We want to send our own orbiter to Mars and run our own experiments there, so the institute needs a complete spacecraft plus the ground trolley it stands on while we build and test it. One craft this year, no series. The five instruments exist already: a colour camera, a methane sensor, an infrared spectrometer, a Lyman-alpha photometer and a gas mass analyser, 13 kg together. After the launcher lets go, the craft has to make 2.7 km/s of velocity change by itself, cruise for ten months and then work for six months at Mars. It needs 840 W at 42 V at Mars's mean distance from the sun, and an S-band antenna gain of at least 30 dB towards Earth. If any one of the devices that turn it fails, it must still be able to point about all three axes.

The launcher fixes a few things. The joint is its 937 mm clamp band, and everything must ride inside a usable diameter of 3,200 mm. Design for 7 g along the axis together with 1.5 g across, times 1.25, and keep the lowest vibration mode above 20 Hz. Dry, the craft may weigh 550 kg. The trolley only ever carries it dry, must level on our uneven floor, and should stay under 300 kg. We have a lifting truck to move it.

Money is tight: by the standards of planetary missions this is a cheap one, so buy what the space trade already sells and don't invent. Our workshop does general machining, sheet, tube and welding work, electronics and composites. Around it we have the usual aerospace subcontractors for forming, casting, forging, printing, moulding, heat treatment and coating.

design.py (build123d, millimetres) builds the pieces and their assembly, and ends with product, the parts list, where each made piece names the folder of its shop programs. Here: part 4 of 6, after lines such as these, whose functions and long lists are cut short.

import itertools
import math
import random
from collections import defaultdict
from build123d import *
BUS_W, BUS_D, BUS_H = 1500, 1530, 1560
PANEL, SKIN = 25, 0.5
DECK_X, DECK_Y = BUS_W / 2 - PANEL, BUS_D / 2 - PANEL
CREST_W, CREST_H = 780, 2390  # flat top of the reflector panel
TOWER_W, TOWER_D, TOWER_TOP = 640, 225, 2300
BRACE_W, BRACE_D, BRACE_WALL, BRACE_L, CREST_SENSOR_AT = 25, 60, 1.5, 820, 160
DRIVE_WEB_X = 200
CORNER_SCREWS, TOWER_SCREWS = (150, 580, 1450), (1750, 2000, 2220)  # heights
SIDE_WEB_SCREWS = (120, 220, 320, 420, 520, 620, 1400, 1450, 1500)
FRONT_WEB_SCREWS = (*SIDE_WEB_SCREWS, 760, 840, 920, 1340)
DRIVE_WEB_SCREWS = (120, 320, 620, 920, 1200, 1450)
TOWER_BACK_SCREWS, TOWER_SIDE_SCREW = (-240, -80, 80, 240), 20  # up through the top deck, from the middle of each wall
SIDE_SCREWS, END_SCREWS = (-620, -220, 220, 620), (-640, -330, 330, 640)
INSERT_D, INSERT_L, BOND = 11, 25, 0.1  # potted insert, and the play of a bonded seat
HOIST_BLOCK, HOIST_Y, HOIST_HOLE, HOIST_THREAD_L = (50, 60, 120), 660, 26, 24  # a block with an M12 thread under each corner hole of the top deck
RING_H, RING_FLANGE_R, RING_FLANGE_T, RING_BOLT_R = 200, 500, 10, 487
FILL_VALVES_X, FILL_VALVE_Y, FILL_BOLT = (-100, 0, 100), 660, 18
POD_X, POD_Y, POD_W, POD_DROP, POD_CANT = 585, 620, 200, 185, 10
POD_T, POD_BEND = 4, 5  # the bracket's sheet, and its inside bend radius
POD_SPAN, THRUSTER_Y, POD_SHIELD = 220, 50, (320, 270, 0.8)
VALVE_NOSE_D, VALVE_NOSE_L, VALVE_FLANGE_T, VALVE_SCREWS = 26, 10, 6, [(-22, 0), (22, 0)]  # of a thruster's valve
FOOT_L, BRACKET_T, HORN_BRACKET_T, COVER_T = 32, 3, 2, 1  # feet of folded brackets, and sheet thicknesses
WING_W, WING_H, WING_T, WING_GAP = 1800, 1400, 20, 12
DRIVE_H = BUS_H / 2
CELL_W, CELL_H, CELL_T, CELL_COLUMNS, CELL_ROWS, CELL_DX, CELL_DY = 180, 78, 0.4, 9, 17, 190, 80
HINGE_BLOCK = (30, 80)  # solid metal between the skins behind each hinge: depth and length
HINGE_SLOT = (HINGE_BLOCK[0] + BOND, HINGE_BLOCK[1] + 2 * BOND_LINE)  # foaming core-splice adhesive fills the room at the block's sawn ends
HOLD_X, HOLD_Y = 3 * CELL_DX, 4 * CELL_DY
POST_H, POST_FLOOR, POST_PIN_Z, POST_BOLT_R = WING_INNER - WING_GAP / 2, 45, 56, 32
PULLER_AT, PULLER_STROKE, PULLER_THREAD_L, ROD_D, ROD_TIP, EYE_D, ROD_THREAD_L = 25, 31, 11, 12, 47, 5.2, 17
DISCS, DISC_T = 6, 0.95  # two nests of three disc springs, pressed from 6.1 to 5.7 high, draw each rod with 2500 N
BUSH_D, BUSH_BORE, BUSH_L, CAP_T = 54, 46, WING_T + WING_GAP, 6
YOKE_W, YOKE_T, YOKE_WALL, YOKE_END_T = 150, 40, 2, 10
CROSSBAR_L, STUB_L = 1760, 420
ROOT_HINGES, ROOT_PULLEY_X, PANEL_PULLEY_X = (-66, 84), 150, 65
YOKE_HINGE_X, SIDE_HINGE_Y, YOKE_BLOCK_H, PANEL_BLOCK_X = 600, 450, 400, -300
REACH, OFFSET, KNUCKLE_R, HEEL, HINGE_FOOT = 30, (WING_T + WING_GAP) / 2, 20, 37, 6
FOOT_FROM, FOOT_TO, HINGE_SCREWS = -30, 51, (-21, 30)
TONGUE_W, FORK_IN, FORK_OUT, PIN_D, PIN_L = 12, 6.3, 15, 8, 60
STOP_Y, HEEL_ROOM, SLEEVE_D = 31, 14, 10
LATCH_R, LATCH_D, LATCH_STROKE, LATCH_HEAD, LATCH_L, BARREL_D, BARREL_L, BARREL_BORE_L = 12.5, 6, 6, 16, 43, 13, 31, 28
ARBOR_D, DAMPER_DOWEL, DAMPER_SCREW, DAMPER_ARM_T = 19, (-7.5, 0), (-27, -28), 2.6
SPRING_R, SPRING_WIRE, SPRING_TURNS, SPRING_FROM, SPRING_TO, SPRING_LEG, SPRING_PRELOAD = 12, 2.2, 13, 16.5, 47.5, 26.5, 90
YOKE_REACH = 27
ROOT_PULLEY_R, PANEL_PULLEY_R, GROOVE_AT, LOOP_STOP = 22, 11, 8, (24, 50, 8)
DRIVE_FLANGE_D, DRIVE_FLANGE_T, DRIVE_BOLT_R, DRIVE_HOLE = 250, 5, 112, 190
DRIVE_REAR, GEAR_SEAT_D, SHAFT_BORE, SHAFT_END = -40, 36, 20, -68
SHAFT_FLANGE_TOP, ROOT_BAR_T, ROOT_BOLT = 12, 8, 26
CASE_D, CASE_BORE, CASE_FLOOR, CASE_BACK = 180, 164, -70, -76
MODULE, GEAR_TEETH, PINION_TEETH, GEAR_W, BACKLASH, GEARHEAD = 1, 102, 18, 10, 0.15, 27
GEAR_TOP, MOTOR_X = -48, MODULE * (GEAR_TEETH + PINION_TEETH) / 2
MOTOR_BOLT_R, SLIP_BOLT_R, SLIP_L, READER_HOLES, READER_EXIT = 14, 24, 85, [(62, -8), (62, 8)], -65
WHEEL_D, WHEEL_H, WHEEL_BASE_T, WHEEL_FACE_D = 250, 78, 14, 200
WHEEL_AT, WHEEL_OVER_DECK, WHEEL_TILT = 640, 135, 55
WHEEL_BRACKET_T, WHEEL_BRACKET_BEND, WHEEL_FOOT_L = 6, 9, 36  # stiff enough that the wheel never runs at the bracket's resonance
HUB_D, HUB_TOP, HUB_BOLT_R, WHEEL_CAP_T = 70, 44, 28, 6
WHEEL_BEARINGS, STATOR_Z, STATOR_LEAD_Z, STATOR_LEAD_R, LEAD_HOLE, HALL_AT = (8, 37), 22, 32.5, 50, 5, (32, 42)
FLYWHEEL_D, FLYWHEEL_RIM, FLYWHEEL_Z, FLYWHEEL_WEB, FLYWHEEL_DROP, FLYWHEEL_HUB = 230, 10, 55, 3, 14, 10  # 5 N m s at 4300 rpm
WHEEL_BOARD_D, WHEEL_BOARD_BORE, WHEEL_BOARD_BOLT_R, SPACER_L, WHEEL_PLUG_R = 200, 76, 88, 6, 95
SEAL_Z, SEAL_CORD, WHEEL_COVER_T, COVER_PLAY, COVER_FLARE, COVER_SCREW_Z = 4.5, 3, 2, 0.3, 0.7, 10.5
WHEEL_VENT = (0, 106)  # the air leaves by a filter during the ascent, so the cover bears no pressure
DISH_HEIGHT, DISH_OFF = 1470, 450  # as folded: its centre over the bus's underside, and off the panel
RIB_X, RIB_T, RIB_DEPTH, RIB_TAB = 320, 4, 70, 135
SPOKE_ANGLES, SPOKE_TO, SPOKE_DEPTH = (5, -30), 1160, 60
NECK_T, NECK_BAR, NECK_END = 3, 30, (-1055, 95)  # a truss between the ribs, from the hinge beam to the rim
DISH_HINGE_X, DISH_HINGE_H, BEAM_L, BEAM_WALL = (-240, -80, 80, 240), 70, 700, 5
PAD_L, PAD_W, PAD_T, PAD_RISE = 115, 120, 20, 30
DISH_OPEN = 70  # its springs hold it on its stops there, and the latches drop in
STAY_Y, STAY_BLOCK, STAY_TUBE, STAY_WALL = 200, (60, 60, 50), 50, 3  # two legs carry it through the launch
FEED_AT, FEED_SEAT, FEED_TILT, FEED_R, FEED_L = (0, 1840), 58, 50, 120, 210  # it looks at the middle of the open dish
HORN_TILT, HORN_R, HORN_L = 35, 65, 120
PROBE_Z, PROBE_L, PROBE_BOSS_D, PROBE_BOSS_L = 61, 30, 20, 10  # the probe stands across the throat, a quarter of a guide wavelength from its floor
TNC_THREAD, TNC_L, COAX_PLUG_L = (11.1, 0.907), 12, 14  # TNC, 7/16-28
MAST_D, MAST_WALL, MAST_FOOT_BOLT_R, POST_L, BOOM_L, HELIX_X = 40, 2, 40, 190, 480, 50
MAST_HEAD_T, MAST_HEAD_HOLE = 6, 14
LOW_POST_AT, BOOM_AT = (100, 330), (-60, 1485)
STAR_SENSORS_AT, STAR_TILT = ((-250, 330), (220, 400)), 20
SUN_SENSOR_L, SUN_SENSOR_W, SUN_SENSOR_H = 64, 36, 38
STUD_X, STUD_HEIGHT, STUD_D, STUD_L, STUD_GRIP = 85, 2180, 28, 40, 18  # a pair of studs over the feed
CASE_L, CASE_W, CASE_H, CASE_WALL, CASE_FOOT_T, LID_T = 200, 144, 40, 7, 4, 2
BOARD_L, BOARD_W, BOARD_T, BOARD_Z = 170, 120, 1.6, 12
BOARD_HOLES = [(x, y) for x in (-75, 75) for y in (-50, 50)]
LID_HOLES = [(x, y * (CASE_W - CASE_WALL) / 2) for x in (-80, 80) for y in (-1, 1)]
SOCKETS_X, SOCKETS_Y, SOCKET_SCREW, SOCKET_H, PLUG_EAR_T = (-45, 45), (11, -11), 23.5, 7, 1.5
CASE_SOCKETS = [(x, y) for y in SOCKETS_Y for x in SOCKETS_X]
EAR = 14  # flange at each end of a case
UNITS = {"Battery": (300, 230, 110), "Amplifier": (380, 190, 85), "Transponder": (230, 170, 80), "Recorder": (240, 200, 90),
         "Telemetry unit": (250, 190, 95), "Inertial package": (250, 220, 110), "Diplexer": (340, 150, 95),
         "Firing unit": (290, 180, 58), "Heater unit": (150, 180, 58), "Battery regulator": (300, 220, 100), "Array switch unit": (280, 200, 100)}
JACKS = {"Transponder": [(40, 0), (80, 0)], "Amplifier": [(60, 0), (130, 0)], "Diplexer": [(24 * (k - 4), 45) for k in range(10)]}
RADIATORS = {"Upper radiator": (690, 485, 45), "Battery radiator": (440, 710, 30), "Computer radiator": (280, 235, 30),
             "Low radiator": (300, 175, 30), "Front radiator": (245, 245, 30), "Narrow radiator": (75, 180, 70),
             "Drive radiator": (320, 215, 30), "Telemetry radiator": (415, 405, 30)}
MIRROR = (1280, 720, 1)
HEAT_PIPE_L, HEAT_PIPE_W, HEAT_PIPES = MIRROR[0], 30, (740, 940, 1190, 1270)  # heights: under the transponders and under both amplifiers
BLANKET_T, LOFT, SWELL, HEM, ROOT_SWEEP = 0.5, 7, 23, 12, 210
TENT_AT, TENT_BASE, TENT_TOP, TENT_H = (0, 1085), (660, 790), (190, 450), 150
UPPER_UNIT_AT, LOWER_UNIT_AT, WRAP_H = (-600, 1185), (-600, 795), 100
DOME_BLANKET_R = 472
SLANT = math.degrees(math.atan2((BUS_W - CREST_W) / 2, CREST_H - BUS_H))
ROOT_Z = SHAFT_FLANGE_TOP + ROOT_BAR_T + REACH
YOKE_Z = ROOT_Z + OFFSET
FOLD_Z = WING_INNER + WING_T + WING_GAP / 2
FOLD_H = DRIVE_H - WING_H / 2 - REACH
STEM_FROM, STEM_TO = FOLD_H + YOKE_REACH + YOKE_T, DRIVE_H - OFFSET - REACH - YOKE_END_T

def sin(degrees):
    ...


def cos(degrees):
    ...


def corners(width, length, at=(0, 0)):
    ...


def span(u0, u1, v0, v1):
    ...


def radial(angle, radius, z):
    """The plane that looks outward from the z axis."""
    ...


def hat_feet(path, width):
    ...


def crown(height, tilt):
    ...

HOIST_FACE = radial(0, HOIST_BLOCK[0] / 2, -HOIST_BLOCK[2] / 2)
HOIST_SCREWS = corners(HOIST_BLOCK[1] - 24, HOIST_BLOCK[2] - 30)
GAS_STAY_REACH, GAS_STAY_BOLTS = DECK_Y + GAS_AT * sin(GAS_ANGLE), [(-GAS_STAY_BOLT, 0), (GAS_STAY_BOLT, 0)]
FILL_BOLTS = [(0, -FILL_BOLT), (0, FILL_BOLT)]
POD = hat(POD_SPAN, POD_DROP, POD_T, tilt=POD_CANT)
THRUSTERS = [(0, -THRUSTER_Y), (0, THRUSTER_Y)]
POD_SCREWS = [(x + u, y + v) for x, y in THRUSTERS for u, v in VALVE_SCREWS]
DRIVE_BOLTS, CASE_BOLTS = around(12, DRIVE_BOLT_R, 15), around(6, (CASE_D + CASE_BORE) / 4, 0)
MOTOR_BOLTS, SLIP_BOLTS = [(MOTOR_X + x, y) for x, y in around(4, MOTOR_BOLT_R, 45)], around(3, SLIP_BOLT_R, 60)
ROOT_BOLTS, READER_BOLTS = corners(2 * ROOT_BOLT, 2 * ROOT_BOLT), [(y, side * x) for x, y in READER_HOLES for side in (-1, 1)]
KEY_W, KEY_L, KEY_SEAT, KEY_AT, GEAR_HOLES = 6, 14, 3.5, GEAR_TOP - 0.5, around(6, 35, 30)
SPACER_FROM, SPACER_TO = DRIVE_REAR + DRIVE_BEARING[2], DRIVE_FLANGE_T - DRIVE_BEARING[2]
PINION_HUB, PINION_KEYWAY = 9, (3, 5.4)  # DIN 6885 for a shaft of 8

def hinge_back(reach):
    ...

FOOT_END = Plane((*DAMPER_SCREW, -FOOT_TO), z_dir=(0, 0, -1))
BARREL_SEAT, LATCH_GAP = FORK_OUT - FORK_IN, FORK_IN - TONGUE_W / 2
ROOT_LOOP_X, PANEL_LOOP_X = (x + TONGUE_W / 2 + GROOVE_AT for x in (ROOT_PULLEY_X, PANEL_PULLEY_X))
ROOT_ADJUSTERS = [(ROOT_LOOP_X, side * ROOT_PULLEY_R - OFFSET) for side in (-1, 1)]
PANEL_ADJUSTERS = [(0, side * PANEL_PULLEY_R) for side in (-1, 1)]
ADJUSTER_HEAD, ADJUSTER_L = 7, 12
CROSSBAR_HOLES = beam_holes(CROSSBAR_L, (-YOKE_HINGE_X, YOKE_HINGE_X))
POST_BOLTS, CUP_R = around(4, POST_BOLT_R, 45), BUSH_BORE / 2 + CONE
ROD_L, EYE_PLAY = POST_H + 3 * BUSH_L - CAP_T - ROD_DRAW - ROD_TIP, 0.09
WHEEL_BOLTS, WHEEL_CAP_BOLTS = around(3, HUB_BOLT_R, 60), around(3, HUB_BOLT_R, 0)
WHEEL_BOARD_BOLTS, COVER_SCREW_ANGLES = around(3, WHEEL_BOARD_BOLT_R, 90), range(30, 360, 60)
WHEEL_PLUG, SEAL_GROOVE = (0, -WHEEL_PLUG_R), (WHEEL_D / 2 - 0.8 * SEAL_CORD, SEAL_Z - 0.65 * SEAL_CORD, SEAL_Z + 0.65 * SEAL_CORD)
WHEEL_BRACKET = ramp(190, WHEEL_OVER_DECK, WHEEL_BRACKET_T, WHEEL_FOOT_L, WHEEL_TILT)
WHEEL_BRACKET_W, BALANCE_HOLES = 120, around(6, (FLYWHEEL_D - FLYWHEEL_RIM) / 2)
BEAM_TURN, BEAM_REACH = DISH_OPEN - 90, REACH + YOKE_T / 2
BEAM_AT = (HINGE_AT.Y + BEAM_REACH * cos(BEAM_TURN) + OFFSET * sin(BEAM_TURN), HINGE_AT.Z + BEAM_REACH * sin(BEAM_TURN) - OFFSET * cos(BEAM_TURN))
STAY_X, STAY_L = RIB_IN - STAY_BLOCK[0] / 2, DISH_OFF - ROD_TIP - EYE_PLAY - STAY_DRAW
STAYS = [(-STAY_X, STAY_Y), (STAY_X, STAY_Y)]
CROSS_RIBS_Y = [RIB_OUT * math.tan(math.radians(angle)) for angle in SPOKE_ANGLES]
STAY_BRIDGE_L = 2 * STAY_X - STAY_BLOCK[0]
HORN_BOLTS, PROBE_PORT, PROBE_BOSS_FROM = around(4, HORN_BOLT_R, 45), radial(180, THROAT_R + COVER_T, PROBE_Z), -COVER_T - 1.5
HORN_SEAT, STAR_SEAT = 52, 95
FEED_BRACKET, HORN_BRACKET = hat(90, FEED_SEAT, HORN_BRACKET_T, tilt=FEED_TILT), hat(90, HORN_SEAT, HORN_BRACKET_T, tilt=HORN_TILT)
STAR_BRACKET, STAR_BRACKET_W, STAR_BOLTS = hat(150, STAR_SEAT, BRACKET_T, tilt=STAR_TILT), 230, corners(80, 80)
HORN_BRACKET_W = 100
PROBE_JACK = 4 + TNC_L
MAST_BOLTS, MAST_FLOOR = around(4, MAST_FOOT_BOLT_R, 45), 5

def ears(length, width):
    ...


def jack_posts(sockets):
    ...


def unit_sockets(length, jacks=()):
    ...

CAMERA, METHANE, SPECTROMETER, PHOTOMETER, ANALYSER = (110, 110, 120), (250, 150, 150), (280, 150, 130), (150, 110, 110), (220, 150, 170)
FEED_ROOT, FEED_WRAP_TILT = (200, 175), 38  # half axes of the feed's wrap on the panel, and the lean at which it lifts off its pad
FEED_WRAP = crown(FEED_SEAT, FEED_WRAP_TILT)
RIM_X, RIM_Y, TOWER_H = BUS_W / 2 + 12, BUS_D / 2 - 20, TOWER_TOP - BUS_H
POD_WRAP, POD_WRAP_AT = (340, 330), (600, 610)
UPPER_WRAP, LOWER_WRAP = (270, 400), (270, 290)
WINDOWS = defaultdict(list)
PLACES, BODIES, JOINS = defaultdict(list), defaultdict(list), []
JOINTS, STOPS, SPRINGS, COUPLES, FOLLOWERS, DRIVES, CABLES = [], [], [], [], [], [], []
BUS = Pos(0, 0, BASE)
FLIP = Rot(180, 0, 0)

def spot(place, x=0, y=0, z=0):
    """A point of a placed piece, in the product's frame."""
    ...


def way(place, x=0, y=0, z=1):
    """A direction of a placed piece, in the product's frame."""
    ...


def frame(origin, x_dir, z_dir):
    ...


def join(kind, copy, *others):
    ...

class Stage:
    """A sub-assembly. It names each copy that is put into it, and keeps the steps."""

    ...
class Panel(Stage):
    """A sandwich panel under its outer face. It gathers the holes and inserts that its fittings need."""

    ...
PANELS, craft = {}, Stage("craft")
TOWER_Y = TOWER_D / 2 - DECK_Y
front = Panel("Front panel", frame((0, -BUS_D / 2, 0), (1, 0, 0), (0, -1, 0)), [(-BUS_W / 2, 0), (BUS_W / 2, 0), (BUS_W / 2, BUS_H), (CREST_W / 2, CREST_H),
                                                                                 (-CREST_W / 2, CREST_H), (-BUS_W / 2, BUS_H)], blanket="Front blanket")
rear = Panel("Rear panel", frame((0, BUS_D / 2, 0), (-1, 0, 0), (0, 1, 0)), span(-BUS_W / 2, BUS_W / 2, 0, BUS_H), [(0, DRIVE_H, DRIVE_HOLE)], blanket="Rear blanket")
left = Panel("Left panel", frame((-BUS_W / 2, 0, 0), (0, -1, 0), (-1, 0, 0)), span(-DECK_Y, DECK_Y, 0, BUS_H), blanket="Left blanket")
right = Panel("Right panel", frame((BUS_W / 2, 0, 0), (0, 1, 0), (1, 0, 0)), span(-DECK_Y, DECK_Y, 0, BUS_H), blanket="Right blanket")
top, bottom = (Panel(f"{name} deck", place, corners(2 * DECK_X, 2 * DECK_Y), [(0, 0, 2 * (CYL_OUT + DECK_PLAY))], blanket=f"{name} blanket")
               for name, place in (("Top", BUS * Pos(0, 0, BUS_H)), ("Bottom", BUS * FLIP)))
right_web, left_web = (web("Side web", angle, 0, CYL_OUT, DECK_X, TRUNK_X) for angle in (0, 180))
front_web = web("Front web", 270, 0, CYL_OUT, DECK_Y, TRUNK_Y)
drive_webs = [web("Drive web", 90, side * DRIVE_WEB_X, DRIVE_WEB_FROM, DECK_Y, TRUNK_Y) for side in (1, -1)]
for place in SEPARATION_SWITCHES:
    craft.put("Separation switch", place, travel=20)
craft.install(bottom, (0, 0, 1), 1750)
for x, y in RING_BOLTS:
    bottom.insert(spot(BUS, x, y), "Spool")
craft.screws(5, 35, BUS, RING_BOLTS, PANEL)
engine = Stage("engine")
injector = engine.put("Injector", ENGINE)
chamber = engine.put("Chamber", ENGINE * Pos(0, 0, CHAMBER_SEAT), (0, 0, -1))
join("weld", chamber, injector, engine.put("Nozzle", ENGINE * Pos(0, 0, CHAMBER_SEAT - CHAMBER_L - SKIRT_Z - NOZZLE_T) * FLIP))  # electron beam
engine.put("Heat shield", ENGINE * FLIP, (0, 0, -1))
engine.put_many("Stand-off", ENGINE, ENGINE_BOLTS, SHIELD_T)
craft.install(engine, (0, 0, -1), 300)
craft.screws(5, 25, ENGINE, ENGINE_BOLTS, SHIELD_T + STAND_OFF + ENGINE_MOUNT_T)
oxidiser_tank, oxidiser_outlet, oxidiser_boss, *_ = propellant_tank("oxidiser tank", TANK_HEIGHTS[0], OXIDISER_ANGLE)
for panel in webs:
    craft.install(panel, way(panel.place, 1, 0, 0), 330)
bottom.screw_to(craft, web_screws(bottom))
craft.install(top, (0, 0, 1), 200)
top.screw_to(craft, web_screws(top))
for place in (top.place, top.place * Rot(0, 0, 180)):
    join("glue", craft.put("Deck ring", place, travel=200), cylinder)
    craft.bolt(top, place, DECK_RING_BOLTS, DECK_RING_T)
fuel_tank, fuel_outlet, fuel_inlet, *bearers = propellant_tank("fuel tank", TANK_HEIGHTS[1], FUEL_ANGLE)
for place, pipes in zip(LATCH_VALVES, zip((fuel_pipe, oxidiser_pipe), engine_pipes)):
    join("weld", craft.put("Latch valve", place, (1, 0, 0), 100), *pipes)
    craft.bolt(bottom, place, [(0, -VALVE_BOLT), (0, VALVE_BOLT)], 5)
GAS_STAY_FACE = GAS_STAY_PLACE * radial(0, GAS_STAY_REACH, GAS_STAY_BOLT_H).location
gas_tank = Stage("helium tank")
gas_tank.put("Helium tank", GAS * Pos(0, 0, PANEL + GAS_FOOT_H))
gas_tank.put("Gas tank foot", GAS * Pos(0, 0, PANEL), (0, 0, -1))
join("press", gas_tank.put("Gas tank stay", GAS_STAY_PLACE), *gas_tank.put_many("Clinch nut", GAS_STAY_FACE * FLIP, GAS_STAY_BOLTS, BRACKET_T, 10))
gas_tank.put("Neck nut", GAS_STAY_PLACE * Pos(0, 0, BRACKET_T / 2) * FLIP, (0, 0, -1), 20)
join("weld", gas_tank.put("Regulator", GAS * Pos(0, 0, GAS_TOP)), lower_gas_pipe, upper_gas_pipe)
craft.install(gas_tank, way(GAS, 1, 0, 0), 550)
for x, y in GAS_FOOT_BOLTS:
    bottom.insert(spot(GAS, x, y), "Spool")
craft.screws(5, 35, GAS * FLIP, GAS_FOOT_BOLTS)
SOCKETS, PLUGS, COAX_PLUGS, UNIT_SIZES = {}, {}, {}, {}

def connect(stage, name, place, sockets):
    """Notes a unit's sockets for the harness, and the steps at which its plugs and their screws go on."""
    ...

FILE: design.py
def mount(stage, panel, piece, place, size):
    """A unit on its four ears."""
    name, jacks, UNIT_SIZES[piece] = stage.put(piece, place, travel=size[2] + 20), JACKS.get(piece, ()), size
    stage.bolt(panel, place, ears(*size[:2]), CASE_FOOT_T)
    connect(stage, name, place * Pos(0, 0, size[2] + SOCKET_H), unit_sockets(size[0], jacks))
    if jacks:
        stage.put_many("Coax plug", place, jacks, size[2] + TNC_L, 10)
        COAX_PLUGS[name] = [place * Pos(x, y, size[2] + TNC_L + COAX_PLUG_L) for x, y in jacks]


def avionics(name, panel, place, board):
    box = Stage(name)
    box.put("Avionics case", place)
    box.put(board, place * Pos(0, 0, BOARD_Z))
    box.screws(3, 8, place, BOARD_HOLES, BOARD_Z + BOARD_T)
    box.put("Avionics lid", place * Pos(0, 0, CASE_H))
    box.screws(3, 8, place, LID_HOLES, CASE_H + LID_T)
    box.put_many("D socket", place, CASE_SOCKETS, CASE_H + LID_T)
    box.put_many("Jack post", place, jack_posts(CASE_SOCKETS), CASE_H + LID_T + 1, 10)
    panel.install(box, way(place), 70)
    panel.bolt(panel, place, ears(CASE_L, CASE_W), CASE_FOOT_T)
    connect(panel, name, place * Pos(0, 0, CASE_H + LID_T + SOCKET_H), CASE_SOCKETS)


for panel, piece, u, v in ((left, "Battery", 410, 520), (left, "Recorder", 400, 1250), (right, "Amplifier", 330, 1230), (right, "Amplifier", -330, 1230),
                           (right, "Transponder", 330, 940), (right, "Transponder", 330, 740), (rear, "Telemetry unit", -450, 1290),
                           (rear, "Telemetry unit", 450, 1290), (front, "Inertial package", -260, 450), (front, "Battery regulator", -260, 900),
                           (rear, "Array switch unit", -450, 780)):
    mount(panel, panel, piece, panel.under(u, v), UNITS[piece])
for name, panel, u, v, board in (("main computer", left, -310, 720, "Computer board"), ("spare computer", left, -350, 460, "Computer board"),
                                 ("drive unit", left, -350, 960, "Drive board"), ("power unit", rear, 400, 780, "Power board")):
    avionics(name, panel, panel.under(u, v), board)
for v in HEAT_PIPES:
    right.embed("Heat pipe", right.on(0, v) * Pos(0, 0, -PANEL / 2), corners(HEAT_PIPE_L + BOND, HEAT_PIPE_W + BOND))
for panel in (left, right):
    for u in (-HOIST_Y, HOIST_Y):
        place = panel.under(u, BUS_H - PANEL - HOIST_BLOCK[2] / 2) * Rot(0, 180, 0)
        panel.put("Hoist block", block := place * HOIST_FACE.location.inverse(), (-1, 0, 0))
        for x, y in HOIST_SCREWS:
            panel.insert(spot(place, x, y), "Spool")
        panel.screws(5, 35, place, HOIST_SCREWS, PANEL)
        top.holes.append((*top.local(spot(block))[:2], HOIST_HOLE))
        WINDOWS["Top blanket"].append((*top.local(spot(block))[:2], HOIST_HOLE + 6))

# Wing drive
DRIVE = rear.on(0, DRIVE_H)
drive, gear_case = Stage("wing drive"), Stage("gear case")
drive.put("Drive housing", DRIVE)
drive_bearing = lambda z: [("Drive bearing outer ring", DRIVE * Pos(0, 0, z), "bus"), ("Drive bearing inner ring", DRIVE * Pos(0, 0, z), "shaft")]
drive.put_unit(drive_bearing(SPACER_TO), travel=20)
wing_shaft = drive.put("Wing shaft", DRIVE, travel=90, body="shaft")
drive.put("Bearing spacer", DRIVE * Pos(0, 0, SPACER_FROM), (0, 0, -1), 70, "shaft")
drive.put("Drive wave spring", DRIVE * Pos(0, 0, SPACER_FROM), (0, 0, -1), 50)
drive.put_unit(drive_bearing(DRIVE_REAR), (0, 0, -1), 50)
drive.put("Key", DRIVE * radial(0, GEAR_SEAT_D / 2 - KEY_SEAT, KEY_AT).location, travel=15, body="shaft")
drive.put("Encoder ring", DRIVE * Pos(0, 0, GEAR_TOP), (0, 0, -1), 30, "shaft")
READERS = [DRIVE * Rot(0, 0, angle) * Pos(0, 0, -2) for angle in (90, 270)]
for place in READERS:
    drive.put("Encoder reader", place, (0, 0, -1))
    drive.screws(3, 12, place, READER_HOLES, DRIVE_FLANGE_T + 2)
wing_gear = drive.put("Wing gear", DRIVE * Pos(0, 0, GEAR_TOP - GEAR_W), (0, 0, -1), 30, "shaft")
drive.put("Lock nut", DRIVE * Pos(0, 0, GEAR_TOP - GEAR_W), (0, 0, -1), 20, "shaft")
gear_case.put("Gear case", DRIVE)
MOTOR, SLIP = DRIVE * Pos(MOTOR_X, 0, CASE_BACK), DRIVE * Pos(0, 0, CASE_BACK)
MESH = Rot(0, 0, 180 + 180 / PINION_TEETH)
motor = Stage("wing motor")
wing_motor = motor.put_unit([("Wing motor", MOTOR, "bus"), ("Wing motor shaft", MOTOR * MESH, "pinion")])
PINION = DRIVE * Pos(MOTOR_X, 0, GEAR_TOP - GEAR_W - 0.5) * MESH
pinion = motor.put("Pinion", PINION, travel=30, body="pinion")
motor.put("Set screw M3x4", PINION * radial(90, 7.99, -PINION_HUB / 2).location, travel=10, body="pinion")
gear_case.install(motor, way(DRIVE, z=-1), 50)
gear_case.screws(3, 12, DRIVE, MOTOR_BOLTS, CASE_FLOOR)
drive.install(gear_case, way(DRIVE, z=-1), 90)
drive.screws(4, 12, DRIVE, CASE_BOLTS, DRIVE_FLANGE_T)
join("glue", drive.put_unit([("Slip ring", SLIP, "bus"), ("Slip ring rotor", SLIP, "shaft")], (0, 0, -1), 40)[1], wing_shaft)
drive.screws(3, 8, SLIP * FLIP, [(x, -y) for x, y in SLIP_BOLTS], 3)
rear.install(drive, rear.normal, 180)
rear.bolt(rear, DRIVE, DRIVE_BOLTS, DRIVE_FLANGE_T)
WINDOWS["Rear blanket"].append((0, DRIVE_H, DRIVE_FLANGE_D + 10))
JOINTS += [{"name": "wing drive", "type": "hinge", "on": "bus", "moves": "shaft", "at": spot(DRIVE), "axis": way(DRIVE)},
           {"name": "pinion", "type": "hinge", "on": "bus", "moves": "pinion", "at": spot(MOTOR), "axis": way(DRIVE)}]
COUPLES.append({"follows": "pinion", "drive": "wing drive", "ratio": -GEAR_TEETH / PINION_TEETH, "between": [pinion, wing_gear]})
# The gearhead gives 6 N m, and no more at the chopped current; the spur stage is 5.67 to 1 and loses 5%. Without current the stepper's detent holds 2 N m, enough in orbit.
DRIVES.append({"joint": "wing drive", "by": wing_motor, "rated": 32, "peak": 32, "speed": 1, "brake": False})

# Instrument tower: it braces the front panel's crest against the top deck, and is screwed on from below while the bus is open
WALL_TOP = TOWER_H - PANEL
tower_left = Panel("Tower left", frame((-TOWER_W / 2, TOWER_Y, BUS_H), (0, -1, 0), (-1, 0, 0)), span(PANEL - TOWER_D / 2, TOWER_D / 2, 0, WALL_TOP), blanket="Tower left blanket")
tower_right = Panel("Tower right", frame((TOWER_W / 2, TOWER_Y, BUS_H), (0, 1, 0), (1, 0, 0)), span(-TOWER_D / 2, TOWER_D / 2 - PANEL, 0, WALL_TOP), blanket="Tower right blanket")
tower_back = Panel("Tower back", frame((0, TOWER_D - DECK_Y, BUS_H), (-1, 0, 0), (0, 1, 0)), span(-TOWER_W / 2, TOWER_W / 2, 0, WALL_TOP), blanket="Tower back blanket")
tower_top = Panel("Tower top", BUS * Pos(0, TOWER_Y, TOWER_TOP), corners(TOWER_W, TOWER_D), blanket="Tower top blanket")
tower, wall_x = Stage("tower"), (TOWER_W - PANEL) / 2
for panel in (tower_back, tower_left, tower_right, tower_top):
    tower.install(panel, panel.normal, 60)
tower_back.screw_to(tower, [(panel, [(u, v) for v in (100, 360, 620)]) for panel, u in ((tower_left, wall_x), (tower_right, -wall_x))])
tower_top.screw_to(tower, [(tower_left, [(-wall_x, -72)]), (tower_right, [(wall_x, -72)]), (tower_back, [(u, (TOWER_D - PANEL) / 2) for u in (-110, 110)])])
craft.install(tower, (0, 0, 1), 900)
for panel, places in ((tower_back, TOWER_BACK_SCREWS), (tower_left, [-TOWER_SIDE_SCREW]), (tower_right, [TOWER_SIDE_SCREW])):
    for u in places:
        foot = top.under(*top.local(spot(panel.place, u, 0, -PANEL / 2))[:2])
        top.insert(spot(foot), "Spool")
        panel.edge_insert(foot * Pos(0, 0, -PANEL))
        craft.screws(5, 35, foot)

# Side panels close the bus
DECK_ROWS = ((bottom, PANEL / 2), (top, BUS_H - PANEL / 2))
for panel, its_web in ((left, left_web), (right, right_web)):
    craft.install(panel, panel.normal, 200)
    panel.screw_to(craft, [*[(deck, [(u, v) for u in SIDE_SCREWS]) for deck, v in DECK_ROWS], (its_web, [(0, v) for v in SIDE_WEB_SCREWS])])
for panel, sides, its_webs, heights in ((rear, (right, left), zip(drive_webs, (DRIVE_WEB_X, -DRIVE_WEB_X)), DRIVE_WEB_SCREWS), (front, (left, right), [(front_web, 0)], FRONT_WEB_SCREWS)):
    craft.install(panel, panel.normal, 250)
    panel.screw_to(craft, [*[(deck, [(u, v) for u in END_SCREWS]) for deck, v in DECK_ROWS], *[(w, [(u, v) for v in heights]) for w, u in its_webs],
                           *[(side, [(k * (DECK_X + PANEL / 2), v) for v in CORNER_SCREWS]) for side, k in zip(sides, (-1, 1))]])
for x, y in GAS_STAY_BOLTS:
    front.insert(spot(GAS_STAY_FACE, x, y), "Spool")
craft.screws(5, 30, GAS_STAY_FACE, GAS_STAY_BOLTS, PANEL)
front.screw_to(craft, [(panel, [(u, v) for v in TOWER_SCREWS]) for panel, u in ((tower_left, -wall_x), (tower_right, wall_x))])

# Radiators and the flat blankets
for panel, name, u, v in ((left, "Upper radiator", 370, 1292), (left, "Battery radiator", 410, 515), (left, "Computer radiator", -310, 718), (left, "Low radiator", -350, 452),
                          (front, "Front radiator", 160, 428), (front, "Narrow radiator", -400, 1050), (rear, "Drive radiator", 180, 455),
                          (rear, "Telemetry radiator", -507, 1230), (right, "Mirror radiator", 0, 1020)):
    width, length, _ = RADIATORS.get(name, MIRROR)
    join("glue", craft.put(name, panel.on(u, v)), panel.skins[0])
    WINDOWS[panel.blanket].append((u, v, width + 4, length + (64 if name == "Upper radiator" else 4)))
TELEMETRY_POST = (507 - HOLD_X, DRIVE_H + HOLD_Y - 1230)
PODS = [(side, POD_Y * k) for side in (1, -1) for k in (1, -1)]
WINDOWS["Top blanket"] += [(0, 0, 2 * (DOME_BLANKET_R + 32)), (0, TOWER_Y, TOWER_W + 4, TOWER_D + 4)]
WINDOWS["Bottom blanket"] += [(0, 0, 2 * RING_FLANGE_R + 6)] + [(i * POD_WRAP_AT[0], j * POD_WRAP_AT[1], *POD_WRAP) for i in (-1, 1) for j in (-1, 1)]
WINDOWS["Crest blanket"].append((0, BUS_H, TOWER_W + 4, 2 * TOWER_H + 4))
join("glue", craft.put("Crest blanket", front.under(0, 0), travel=1300), front.skins[1])


def dress(panel, travel=60):
    join("glue", craft.put(panel.blanket, panel.place, travel=travel), panel.skins[0])


def clear(panel, place, width, length=None, at=(0, 0)):
    """Opens the panel's blanket for what stands there."""
    u, v, _ = panel.local(spot(place, *at))
    a, b, _ = panel.local(spot(place, at[0] + 1, at[1]))
    WINDOWS[panel.blanket].append((u, v, width, length, round(math.degrees(math.atan2(b - v, a - u)))) if length else (u, v, width))


def stand(panel, piece, place, path, width, thickness, stage=None):
    """A folded bracket on its two feet."""
    craft.install(stage, way(place), 100) if stage else craft.put(piece, place)
    craft.bolt(panel, place, hat_feet(path, width), thickness)
    clear(panel, place, path[-1][0] - path[0][0] + 4, width + 4, ((path[0][0] + path[-1][0]) / 2, 0))


# Thruster pods
THRUSTER_VALVES = []
for side, y in PODS:
    place = BUS * Pos(side * POD_X, y) * Rot(0, 0, 90 - 90 * side) * FLIP
    floor = place * crown(POD_DROP, POD_CANT).location
    craft.put("Pod bracket", place)
    craft.bolt(bottom, place, hat_feet(POD, POD_W), POD_T)
    wrap_place = BUS * Pos(side * POD_WRAP_AT[0], math.copysign(POD_WRAP_AT[1], y)) * Rot(0, 0, 90 - 90 * side) * FLIP
    for x, y in THRUSTERS:
        THRUSTER_VALVES.append(floor * Pos(x, y, -POD_T) * FLIP)
        craft.put("Thruster valve", THRUSTER_VALVES[-1], travel=VALVE_NOSE_L + 1)
        craft.from_the_side(way(floor, 0, math.copysign(1, y), 0), 80)
    join("glue", craft.put("Pod blanket", wrap_place, travel=240), bottom.skins[0])
    craft.put("Pod shield", floor)
    craft.screws(4, 10, floor, POD_SCREWS, POD_SHIELD[2])
    craft.put_many("Thruster", floor, THRUSTERS, VALVE_NOSE_L - POD_T)
WINDOWS["Pod blanket"].append((POD_X - POD_WRAP_AT[0], 0, 256, 232))
for panel in (left, right, tower_left, tower_right, tower_back, tower_top):
    dress(panel, 30)
dress(top, 900)
dress(bottom, 700)
dress(rear)
dress(front)
ARMING = bottom.on(-620, 180)
craft.put("Arming plug", ARMING)
craft.bolt(bottom, ARMING, corners(54, 54), 4)
clear(bottom, ARMING, 74, 74)
FILL_VALVES = [bottom.on(u, -FILL_VALVE_Y) for u in FILL_VALVES_X]
for place in FILL_VALVES:
    craft.put("Fill valve", place)
    craft.bolt(bottom, place, FILL_BOLTS, 4)
    clear(bottom, place, 26, 2 * FILL_BOLT + 18)

# Reaction wheels
WHEELS = []
for k in range(1, 5):
    foot = top.place * Rot(0, 0, 90 * k - 45) * Pos(WHEEL_AT, 0)
    base, rotor = foot * crown(WHEEL_OVER_DECK, WHEEL_TILT).location, f"wheel {k}"
    wheel = Stage(f"reaction wheel {k}")
    level = lambda z: base * Pos(0, 0, z)
    bearing = lambda z: [("Wheel bearing outer ring", level(z), "bus"), ("Wheel bearing inner ring", level(z), rotor)]
    spindle = Stage(f"wheel spindle {k}")  # the lower bearing is pressed on by its inner ring, with the shaft's collar on the anvil
    shaft = spindle.put("Wheel shaft", base, body=rotor)
    outer_ring, inner_ring = spindle.put_unit(bearing(WHEEL_BEARINGS[0]), (0, 0, -1), 20)
    join("press", inner_ring, shaft)
    wheel_base = wheel.put("Wheel base", base)
    wheel.install(spindle, way(base), 50)
    join("glue", outer_ring, wheel_base)  # retaining compound
    coils, magnets = wheel.put_unit([("Wheel stator", level(STATOR_Z), "bus"), ("Wheel rotor", level(STATOR_Z), rotor)])
    join("glue", coils, wheel_base)
    join("glue", magnets, shaft)
    wheel.put_unit(bearing(WHEEL_BEARINGS[1]))
    wheel.put("Wave spring", level(WHEEL_BEARINGS[1] + 8))
    wheel.put("Bearing cap", base)
    wheel.screws(3, 12, base, WHEEL_CAP_BOLTS, HUB_TOP + WHEEL_CAP_T)
    wheel.put("Wheel plug", base * Pos(*WHEEL_PLUG), (0, 0, -1), 30)
    wheel.put("Wheel vent", base * Pos(*WHEEL_VENT), (0, 0, -1), 20)
    wheel.put_many("Spacer", base, WHEEL_BOARD_BOLTS, WHEEL_BASE_T)
    wheel.put("Wheel board", level(WHEEL_BASE_T + SPACER_L), travel=70)
    wheel.screws(3, 12, base, WHEEL_BOARD_BOLTS, WHEEL_BASE_T + SPACER_L + BOARD_T)
    wheel.put("Flywheel spacer", level(WHEEL_BEARINGS[1] + 8), body=rotor)
    join("glue", wheel.put("Flywheel", level(FLYWHEEL_Z), body=rotor), shaft)  # retaining compound, under the nut
    wheel.put("Nut M8", level(FLYWHEEL_Z + FLYWHEEL_HUB), body=rotor)
    wheel.put("Wheel seal", level(SEAL_Z), (0, 0, -1), 40)
    cover = wheel.put("Wheel cover", level(WHEEL_H) * FLIP, (0, 0, -1), 90)
    for angle in COVER_SCREW_ANGLES:
        wheel.screws(3, 8, base * radial(angle, WHEEL_D / 2 + WHEEL_COVER_T, COVER_SCREW_Z).location)
    join("glue", wheel.put("Wheel face", level(WHEEL_H + WHEEL_COVER_T)), cover)
    stand(top, "Wheel bracket", foot, WHEEL_BRACKET, WHEEL_BRACKET_W, WHEEL_BRACKET_T)
    craft.install(wheel, way(base), 100)
    craft.screws(5, 14, base * FLIP, [(x, -y) for x, y in WHEEL_BOLTS], WHEEL_BRACKET_T)
    craft.from_the_side(way(base, 0, math.copysign(1, way(base, 0, 1, 0)[1]), 0), 170)
    JOINTS.append({"name": rotor, "type": "hinge", "on": "bus", "moves": rotor, "at": spot(base), "axis": way(base)})
    DRIVES.append({"joint": rotor, "by": [coils, magnets], "rated": 0.05, "peak": 0.1, "speed": 4300 * 6, "brake": False})
    WHEELS.append(base)
join("glue", craft.put("Dome blanket", top.place, travel=700), top.skins[0])

# Units and antennas outside
for piece, cover, at, base, angle in (("Diplexer", "Tent blanket", TENT_AT, TENT_BASE, 90), ("Firing unit", "Upper unit blanket", UPPER_UNIT_AT, UPPER_WRAP, 90),
                                      ("Heater unit", "Lower unit blanket", LOWER_UNIT_AT, LOWER_WRAP, 90)):
    mount(craft, front, piece, front.on(at[0], at[1] + 40 * (piece == "Diplexer"), angle), UNITS[piece])
    join("glue", craft.put(cover, front.on(*at), travel=180), front.skins[0])
    clear(front, front.on(*at), base[0] + 2 * HEM + 2, base[1] + 2 * HEM + 2)


def horn(panel, name, place, path, seat, tilt, piece, turned=0):
    """Four screws hold the horn on its bracket. Gives the bracket's face and the end of the probe's plug."""
    stage, fed, face = Stage(name.lower()), Stage(piece.lower()), place * crown(seat, tilt).location
    join("press", stage.put(name, place), *stage.put_many("Clinch nut", face * FLIP, HORN_BOLTS, HORN_BRACKET_T, 5))
    stand(panel, name, place, path, HORN_BRACKET_W, HORN_BRACKET_T, stage)
    floor = face * Pos(0, 0, COVER_T) * Rot(0, 0, turned)
    port = floor * PROBE_PORT.location * Pos(0, 0, PROBE_BOSS_FROM)
    join("weld", fed.put(piece, floor), fed.put("Probe boss", port, travel=10))
    fed.put("Horn probe", port * Pos(0, 0, PROBE_BOSS_L), travel=45)
    craft.install(fed, way(face), 60)
    craft.screws(5, 10, floor, HORN_BOLTS)
    craft.put("Coax plug", plug := port * Pos(0, 0, PROBE_BOSS_L + PROBE_JACK), travel=10)
    return face, plug * Pos(0, 0, COAX_PLUG_L)


FEED, FEED_PLUG = horn(front, "Feed bracket", front.on(*FEED_AT, -90), FEED_BRACKET, FEED_SEAT, FEED_TILT, "Feed horn", -90)
join("glue", craft.put("Feed blanket", front.on(*FEED_AT, -90) * FEED_WRAP.location, travel=420), front.skins[0],
     craft.put("Feed cover", FEED * Pos(0, 0, COVER_T + FEED_L + BLANKET_T)))
WINDOWS["Front blanket"].append((*FEED_AT, 2 * FEED_ROOT[1] + 4))
for u in (-STUD_X, STUD_X):
    craft.put("Crest stud", place := front.on(u, STUD_HEIGHT))
    craft.bolt(front, place, [(0, 0)], STUD_GRIP)
    clear(front, place, STUD_D + 4)
_, MEDIUM_GAIN_PLUG = horn(tower_top, "Horn bracket", tower_top.on(60, 14, 180), HORN_BRACKET, HORN_SEAT, HORN_TILT, "Medium gain horn")
MASTS = []
for panel, at, piece, length in ((left, LOW_POST_AT, "Antenna post", POST_L), (right, BOOM_AT, "Antenna boom", BOOM_L)):
    place = panel.on(*at)
    head = place * Pos(0, 0, MAST_FLOOR + length)
    foot = craft.put("Mast foot", place)
    craft.bolt(panel, place, MAST_BOLTS, 4)
    join("glue", craft.put(piece, place * Pos(0, 0, MAST_FLOOR), travel=70), foot, plate := craft.put("Mast head", head))
    join("glue", craft.put("Mast grommet", head), plate)
    craft.put_many("Helix antenna", head, [(-HELIX_X, 0), (HELIX_X, 0)], MAST_HEAD_T)
    clear(panel, place, 104)
    MASTS.append((place, MAST_FLOOR + length))
STARS = []
for at, piece in zip(STAR_SENSORS_AT, ("Star sensor", "Small star sensor")):
    place, stage = right.on(*at, -90), Stage(piece.lower())
    STARS.append(place * crown(STAR_SEAT, STAR_TILT).location)
    stage.put("Star sensor bracket", place)
    stage.put(piece, STARS[-1])
    stage.screws(5, 10, STARS[-1] * FLIP, STAR_BOLTS, BRACKET_T)
    stand(right, piece, place, STAR_BRACKET, STAR_BRACKET_W, BRACKET_T, stage)
SUN_SENSORS = [(panel, panel.on(*at)) for panel, *at in ((left, -223, 149), (right, -520, 1470), (top, 665, -70), (top, -665, 70), (top, 110, 685),
                                                         (bottom, 665, 80), (bottom, -665, -80))]
for panel, place in SUN_SENSORS:
    join("glue", craft.put("Sun sensor", place), panel.skins[0])
    clear(panel, place, 68, 40)
for panel, piece, size, at in ((tower_back, "Colour camera", CAMERA, (170, 640, 0)), (tower_back, "Methane sensor", METHANE, (-120, 625, 0)),
                               (tower_right, "Thermal spectrometer", SPECTROMETER, (8, 380, 90)), (top, "Photometer", PHOTOMETER, (-612, -190, 0)),
                               (left, "Mass analyser", ANALYSER, (-290, 1270, 0))):
    mount(craft, panel, piece, panel.on(*at), size)
    clear(panel, panel.on(*at), size[0] + 2 * EAR + 6, size[1] + 4)
clear(left, left.on(-290, 1270), 144, 104, (20, -ANALYSER[1] / 2 - 50))
SHADE = PLACES["Methane sensor"][0] * Plane((0, METHANE[1] / 2, 0), x_dir=(-1, 0, 0), z_dir=(0, 1, 0)).location
join("glue", craft.put("Instrument shade", SHADE, travel=90), "Methane sensor-1")

# Braces behind the sloping edges of the front panel
BRACES = [frame((side * (BUS_W + CREST_W) / 4, BRACE_D / 2 - DECK_Y, (BUS_H + CREST_H) / 2), (side * cos(SLANT), 0, sin(SLANT)), (-side * sin(SLANT), 0, cos(SLANT))) for side in (-1, 1)]
for place in BRACES:
    brace = craft.put("Brace", place * Pos(-BRACE_W / 2, 0, -BRACE_L / 2), (1, 0, 0))
    join("glue", brace, front.skins[1], craft.put("Sun sensor", place * Pos(0, 0, CREST_SENSOR_AT) * Rot(0, 90, 0)))

def hinge_half(stage, piece, place, panel=None, body=None, pulley=None, screw=14):
    """A clevis, catch or tongue on its two screws; a tongue may carry a pulley of the cable loop."""
    name, sign = stage.put(piece, place, (1, 0, 0), 50, body), -1 if piece == "Tongue" else 1
    reach, offset = (YOKE_REACH, FOLD_Z - YOKE_Z) if piece == "Yoke clevis" else (REACH, OFFSET)
    foot, points = place * hinge_back(reach).location, [(-offset, sign * z) for z in HINGE_SCREWS]
    if pulley:
        join("press", stage.put(pulley, place * Pos(0, 0, -TONGUE_W / 2), (0, 0, -1), 20, body), name)
    if panel:
        block = place * Pos(-reach - HINGE_BLOCK[0] / 2, -offset, sign * sum(HINGE_SCREWS) / 2)
        panel.embed("Hinge block", block, [(x, 0, z) for x, z in corners(*HINGE_SLOT)])
    stage.screws(5, 20 if panel else screw, foot, points, HINGE_FOOT, body)
    return name


def opened(place, opening):
    """The tongue's place, from the clevis's."""
    return place * Rot(0, 0, -opening) * FLIP


def bushed_tongue(stage, place, opening=0, **fixing):
    name = hinge_half(stage, "Tongue", opened(place, opening), **fixing)
    join("press", stage.put("Hinge bush", place, travel=20), name)
    return name


def stop(stage, place, switch=False, body=None):
    """A screw that sets where a hinge ends; with a switch in it, it reports that the hinge is open."""
    tip = place * Pos(0, -STOP_Y) * hinge_back(KNUCKLE_R).location
    return stage.put("Stop switch", tip, travel=20, body=body) if switch else stage.put("Set screw M5x10", tip * FLIP * Pos(0, 0, 10), (0, 0, -1), 20, body)


def latch(place, on, tongue_copy, dropped=0):
    seat, name = place * Pos(0, LATCH_R, -FORK_IN) * FLIP, f"latch {len(FOLLOWERS) + 1}"
    stage, nose = Stage(name, on), -LATCH_GAP - dropped
    barrel = stage.put("Latch barrel", seat)
    spring = stage.put("Open latch spring" if dropped else "Latch spring", seat * Pos(0, 0, nose + LATCH_HEAD), (0, 0, -1), 30)
    pin = stage.put("Latch pin", seat * Pos(0, 0, nose), (0, 0, -1), 45, name)
    nut = stage.put("Nut M4", seat * Pos(0, 0, BARREL_L + LATCH_STROKE - dropped), travel=8, body=name)
    craft.install(stage, way(seat), 12 + dropped)
    JOINTS.append({"name": name, "type": "slide", "on": on, "moves": name, "at": spot(seat), "axis": way(seat, z=-1), "range": [-dropped, LATCH_STROKE - dropped]})
    STOPS.append({"joint": name, "at": LATCH_STROKE - dropped, "between": [nut, barrel]})
    FOLLOWERS.append({"joint": name, "between": [pin, tongue_copy], "toward": 1})
    SPRINGS.append({"copy": spring, "from": [on, spot(seat, z=BARREL_BORE_L)], "to": [name, spot(seat, z=nose + LATCH_HEAD)]})


def hinge_line(name, places, on, moves, limits, stops, tongues, opening=0, springs=None, damped=True, **more):
    """Closes a row of hinges: springs, arbors and pins, then the latches. The first hinge has the damper."""
    for k, place in enumerate(places):
        spring, tongue_place = springs[k] if springs else craft.put("Panel spring", place, (1, 0, 0), 50, on), opened(place, opening)
        if damped and k == 0:
            craft.put_unit([("Damper", place, on), ("Damper arm", tongue_place, moves)], travel=45)
            craft.screws(3, 8, tongue_place * FOOT_END.location, z=DAMPER_ARM_T, body=moves)
        else:
            craft.put("Spring arbor", place * Pos(0, 0, FORK_OUT + 0.1), travel=40, body=on)
        craft.put("Shoulder screw", place * Pos(0, 0, -FORK_IN), travel=72, body=on)
        SPRINGS.append({"copy": spring, "from": [on, spot(place, -SPRING_LEG, -SPRING_R, SPRING_FROM)], "to": [moves, spot(tongue_place, -SPRING_LEG, -SPRING_R, -SPRING_TO)]})
    JOINTS.append({"name": name, "type": "hinge", "on": on, "moves": moves, "at": spot(places[0]), "axis": way(places[0], z=-1), "range": limits, **more})
    STOPS.append({"joint": name, "at": limits[1], "between": [stops[0], tongues[0]]})
    for place, tongue_copy in zip(places, tongues):
        latch(place, on, tongue_copy, LATCH_STROKE * (opening == 180))


def hold_down_post(panel, place):
    """Gives the seat of its pin puller."""
    craft.put("Hold-down post", place)
    craft.bolt(panel, place, POST_BOLTS, 4)
    clear(panel, place, 84)
    return place * radial(0, PULLER_AT, POST_PIN_Z).location


def tension(stage, seat, screw, body=None):
    """A screw on disc springs draws a rod's eye against its pin, and with it the cones into their cups."""
    for k in range(DISCS):
        stage.put("Disc spring", seat * Pos(0, 0, k * DISC_T), travel=10, body=body)
    stage.screws(8, screw, seat, z=DISCS * DISC_T, body=body)


def pin_puller(name, place, on="bus", drawn_back=0):
    parts = craft.put_unit([("Pin puller", place, on), ("Puller pin", place * Pos(0, 0, drawn_back), name)], travel=45)
    JOINTS.append({"name": name, "type": "slide", "on": on, "moves": name, "at": spot(place), "axis": way(place), "range": [-drawn_back, PULLER_STROKE - drawn_back]})
    DRIVES.append({"joint": name, "by": parts, "rated": PULL, "peak": PULL, "speed": 1000, "brake": False})


# Wing: root and yoke
HOLDS, PULL = [(u, v) for u in (-HOLD_X, HOLD_X) for v in (-HOLD_Y, HOLD_Y)], 2000
WING_POSTS = [rear.on(u, DRIVE_H + v, 180 * (u > 0)) for u, v in HOLDS]
WING_PULLERS = [hold_down_post(rear, place) for place in WING_POSTS]
ROOT = frame((0, BUS_D / 2 + ROOT_Z, DRIVE_H - OFFSET), (0, 1, 0), (-1, 0, 0))
ROOTS = [ROOT * Pos(0, 0, z) for z in ROOT_HINGES]
craft.put("Root bar", DRIVE * Pos(0, 0, SHAFT_FLANGE_TOP), body="shaft")
craft.screws(5, 14, DRIVE, ROOT_BOLTS, SHAFT_FLANGE_TOP + ROOT_BAR_T, "shaft")
for place in ROOTS:
    hinge_half(craft, "Clevis", place, body="shaft", screw=12)
root_stops = [stop(craft, place, body="shaft") for place in ROOTS]
hinge_half(craft, "Tongue", ROOT * Pos(0, 0, -ROOT_PULLEY_X), body="shaft", pulley="Root pulley", screw=12)
root_springs = [craft.put("Root spring", place, (1, 0, 0), 50, "shaft") for place in ROOTS]

yoke, YOKE = Stage("yoke", "yoke"), frame((0, BUS_D / 2 + YOKE_Z, 0), (1, 0, 0), (0, 0, 1))
FOLDS = [frame((x, BUS_D / 2 + FOLD_Z, FOLD_H), (0, 0, -1), (1, 0, 0)) for x in (-YOKE_HINGE_X, YOKE_HINGE_X)]
LOOP_STOP_PLACE = frame((PANEL_LOOP_X, BUS_D / 2 + YOKE_Z - LOOP_STOP[2] / 2, FOLD_H), (-1, 0, 0), (0, 1, 0))
crossbar = yoke.put("Yoke crossbar", YOKE * Pos(-CROSSBAR_L / 2, 0, STEM_FROM - YOKE_T / 2) * Rot(0, 90, 0))
stem, stub = yoke.put("Yoke stem", YOKE * Pos(0, 0, STEM_FROM)), yoke.put("Yoke stub", YOKE * Pos((CROSSBAR_L - YOKE_T) / 2, 0, STEM_FROM))
join("weld", crossbar, stem, stub, yoke.put("Loop stop", LOOP_STOP_PLACE, (0, -1, 0)))
join("weld", yoke.put("Yoke end", YOKE * Pos(0, 0, STEM_TO)), stem)
join("glue", crossbar, *yoke.put_many("Sleeve", YOKE, [(z - CROSSBAR_L / 2, 0) for _, z in CROSSBAR_HOLES], STEM_FROM - YOKE_T + YOKE_WALL, 45))
ADJUSTERS = [[YOKE * Pos(*upper, STEM_TO + YOKE_END_T - ADJUSTER_L) * FLIP, LOOP_STOP_PLACE * Pos(*lower, LOOP_STOP[2] - ADJUSTER_L) * FLIP]
             for upper, lower in zip(ROOT_ADJUSTERS, PANEL_ADJUSTERS)]
for place in sum(ADJUSTERS, []):
    yoke.put("Cable adjuster", place, travel=15)
# The wing's sun sensor lies beside the stub, flush with it; once the wing is open it looks the way that the cells do
WING_SENSOR = YOKE * Pos((CROSSBAR_L - SUN_SENSOR_W) / 2 - YOKE_T, YOKE_T / 2 - SUN_SENSOR_H, STEM_FROM + STUB_L - 40) * Rot(-90, 0, 0) * Rot(0, 0, -90)
join("glue", yoke.put("Sun sensor", WING_SENSOR, (0, -1, 0)), stub)
YOKE_BLOCK = frame((-YOKE_W / 2, BUS_D / 2 + YOKE_Z, YOKE_BLOCK_H), (0, 0, 1), (-1, 0, 0))
join("glue", yoke.put("Terminal block", YOKE_BLOCK), stem)
root_tongues = [bushed_tongue(yoke, place, 90) for place in ROOTS]
for place in FOLDS:
    hinge_half(yoke, "Yoke clevis", place, screw=20)
fold_stops = [stop(yoke, place, k == 1) for k, place in enumerate(FOLDS)]
craft.install(yoke, (0, 0, -1), 70)
RELEASED = {f"wing pin {k}": PULLER_STROKE for k in range(1, 5)}
YOKE_OPEN = {**RELEASED, "root hinge": 90}
hinge_line("root hinge", ROOTS, "shaft", "yoke", [0, 90], root_stops, root_tongues, 90, root_springs, damped=False, after=RELEASED)  # damped through the loop

# Wing: three panels, the middle one between the other two as they lie folded
solar = {}
for k, (name, cells_outward) in enumerate((("inner", True), ("middle", False), ("outer", True))):
    stack = rear.on(0, DRIVE_H) * Pos(0, 0, POST_H + k * BUSH_L)
    panel = solar[name] = Panel(f"{name.capitalize()} solar panel", stack * Pos(0, 0, BUSH_L - WING_GAP / 2), corners(WING_W, WING_H),
                                [(u, v, BUSH_D + BOND) for u, v in HOLDS], WING_T, f"{name} panel")
    for column in range(CELL_COLUMNS):
        u = (column - CELL_COLUMNS // 2) * CELL_DX
        string = panel.put("Short cell string" if abs(u) == HOLD_X else "Cell string", (panel.on if cells_outward else panel.under)(u, 0), travel=10)
        join("glue", string, panel.skins[not cells_outward])
    join("glue", panel.core, *panel.put_many("Hold-down cap" if name == "outer" else "Hold-down bush", stack, HOLDS, travel=40))
middle, outer = solar["middle"], solar["outer"]
fold_tongues = [bushed_tongue(middle, place, panel=middle) for place in FOLDS]
hinge_half(middle, "Tongue", opened(FOLDS[0] * Pos(0, 0, YOKE_HINGE_X + PANEL_PULLEY_X), 0), middle, pulley="Panel pulley")
PANEL_BLOCK = frame((PANEL_BLOCK_X, BUS_D / 2 + FOLD_Z + OFFSET, FOLD_H + REACH), (1, 0, 0), (0, 0, -1))
join("glue", middle.put("Terminal block", PANEL_BLOCK), middle.core)
side_lines, CATCH_PULLERS = {}, {}
for name, side, z in (("inner", 1, FOLD_Z), ("outer", -1, FOLD_Z + BUSH_L)):
    places = [frame((side * (WING_W / 2 + REACH), BUS_D / 2 + z, DRIVE_H + v), (side, 0, 0), (0, 0, -1)) for v in (SIDE_HINGE_Y, -SIDE_HINGE_Y)]
    catch = frame((-side * (WING_W / 2 + REACH), BUS_D / 2 + z, DRIVE_H), (-side, 0, 0), (0, 0, 1))
    for piece, place in (("Clevis", places[0]), ("Clevis", places[1]), ("Catch", catch)):
        hinge_half(middle, piece, place, middle)
    hinge_half(solar[name], "Tongue", opened(catch, 0), solar[name])
    side_lines[name] = places, [stop(middle, place, k == 1) for k, place in enumerate(places)], [bushed_tongue(solar[name], place, panel=solar[name]) for place in places]
    CATCH_PULLERS[f"{name} catch pin"] = catch * Pos(0, 0, FORK_OUT)
for post, (name, place) in zip(WING_POSTS, zip(RELEASED, WING_PULLERS)):  # rod and pin go in first, while the eye can be seen
    craft.put("Hold-down rod", post * Pos(0, 0, ROD_TIP + EYE_PLAY), travel=50, body="outer panel")
    pin_puller(name, place)
for panel in solar.values():
    craft.install(panel, rear.normal, 160)
for post in WING_POSTS:
    tension(craft, post * Pos(0, 0, POST_H + 3 * BUSH_L), 25, "outer panel")
hinge_line("panel hinge", FOLDS, "yoke", "middle panel", [0, 180], fold_stops, fold_tongues, after=RELEASED)
for name, (places, stops, tongues) in side_lines.items():
    hinge_line(f"{name} panel hinge", places, "middle panel", f"{name} panel", [0, 180], stops, tongues, after={**YOKE_OPEN, f"{name} catch pin": PULLER_STROKE})
for name, place in CATCH_PULLERS.items():
    pin_puller(name, place, "middle panel")
COUPLES.append({"follows": "panel hinge", "drive": "root hinge", "ratio": ROOT_PULLEY_R / PANEL_PULLEY_R, "cable": True})
JOINTS[0]["after"] = YOKE_OPEN

# Reflector: laid out as folded against the front panel, then swung open
DISH_HINGES = [frame((-x, -BUS_D / 2 - PAD_T - REACH, DISH_HINGE_H), (0, -1, 0), (-1, 0, 0)) for x in DISH_HINGE_X]
FOLDED = frame((0, -BUS_D / 2 - DISH_OFF, DISH_HEIGHT), (-1, 0, 0), (0, 1, 0))
REFLECTOR = DISH_HINGES[0] * Rot(0, 0, -DISH_OPEN) * DISH_HINGES[0].inverse() * FOLDED
reflector, ON_EDGE = Stage("reflector", "reflector"), Plane.XZ.offset(-RIB_T / 2).location
beam = reflector.put("Dish beam", REFLECTOR * Pos(-BEAM_L / 2, *BEAM_AT) * Rot(BEAM_TURN, 0, 0) * Rot(0, 90, 0) * Rot(0, 0, -90))
ribs = [reflector.put("Dish rib", REFLECTOR * Plane.YZ.offset(side * RIB_X - RIB_T / 2).location, (0, 0, side)) for side in (-1, 1)]
neck = REFLECTOR * Pos(0, *BEAM_AT) * Rot(math.degrees(math.atan2(NECK_END[1] - BEAM_AT[1], NECK_END[0] - BEAM_AT[0])), 0, 0)
join("weld", beam, *ribs)
join("weld", reflector.put("Neck truss", neck * Pos(0, 0, -NECK_T / 2)), *ribs)
backing = []
for piece, y in zip(("Cross rib", "Lower cross rib"), CROSS_RIBS_Y):
    backing.append(reflector.put(piece, REFLECTOR * Pos(0, y) * ON_EDGE, (0, -1, 0), 80))
    join("weld", backing[-1], *ribs)
for piece, angle in zip(("Dish spoke", "Lower dish spoke"), SPOKE_ANGLES):
    for rib, heading in zip(ribs, (180 - angle, angle)):
        backing.append(reflector.put(piece, REFLECTOR * Rot(0, 0, heading) * ON_EDGE, (1, 0, 0)))
        join("weld", backing[-1], rib)
blocks, LEGS = [], [REFLECTOR * Pos(x, y) for x, y in STAYS]
for rib, leg in zip(ribs, LEGS):
    blocks.append(reflector.put("Stay block", leg, (0, 0, -1)))
    join("weld", blocks[-1], rib, tube := reflector.put("Stay tube", leg))
    join("weld", tube, reflector.put("Stay foot", leg * Pos(0, 0, DISH_OFF - POST_H) * FLIP, (0, 0, -1), 30))
join("weld", reflector.put("Stay bridge", REFLECTOR * Pos(-STAY_BRIDGE_L / 2, STAY_Y, -STAY_BLOCK[2] / 2) * Rot(0, 90, 0), (1, 0, 0)), *blocks)
join("glue", reflector.put("Dish", REFLECTOR, travel=400), *ribs, *backing)
for leg in LEGS:
    reflector.put("Dish stay", leg * Pos(0, 0, STAY_L) * FLIP, (0, 0, -1), STAY_L)
    tension(reflector, leg * Pos(0, 0, -STAY_BLOCK[2]) * FLIP, 70)
dish_tongues = [bushed_tongue(reflector, place, 180, screw=12) for place in DISH_HINGES]
DISH_PULLERS = [hold_down_post(front, front.on(x, DISH_HEIGHT + y, 180 * (x < 0))) for x, y in STAYS]
for k, place in enumerate(DISH_PULLERS):
    pin_puller(f"reflector pin {k + 1}", place, drawn_back=PULLER_STROKE)
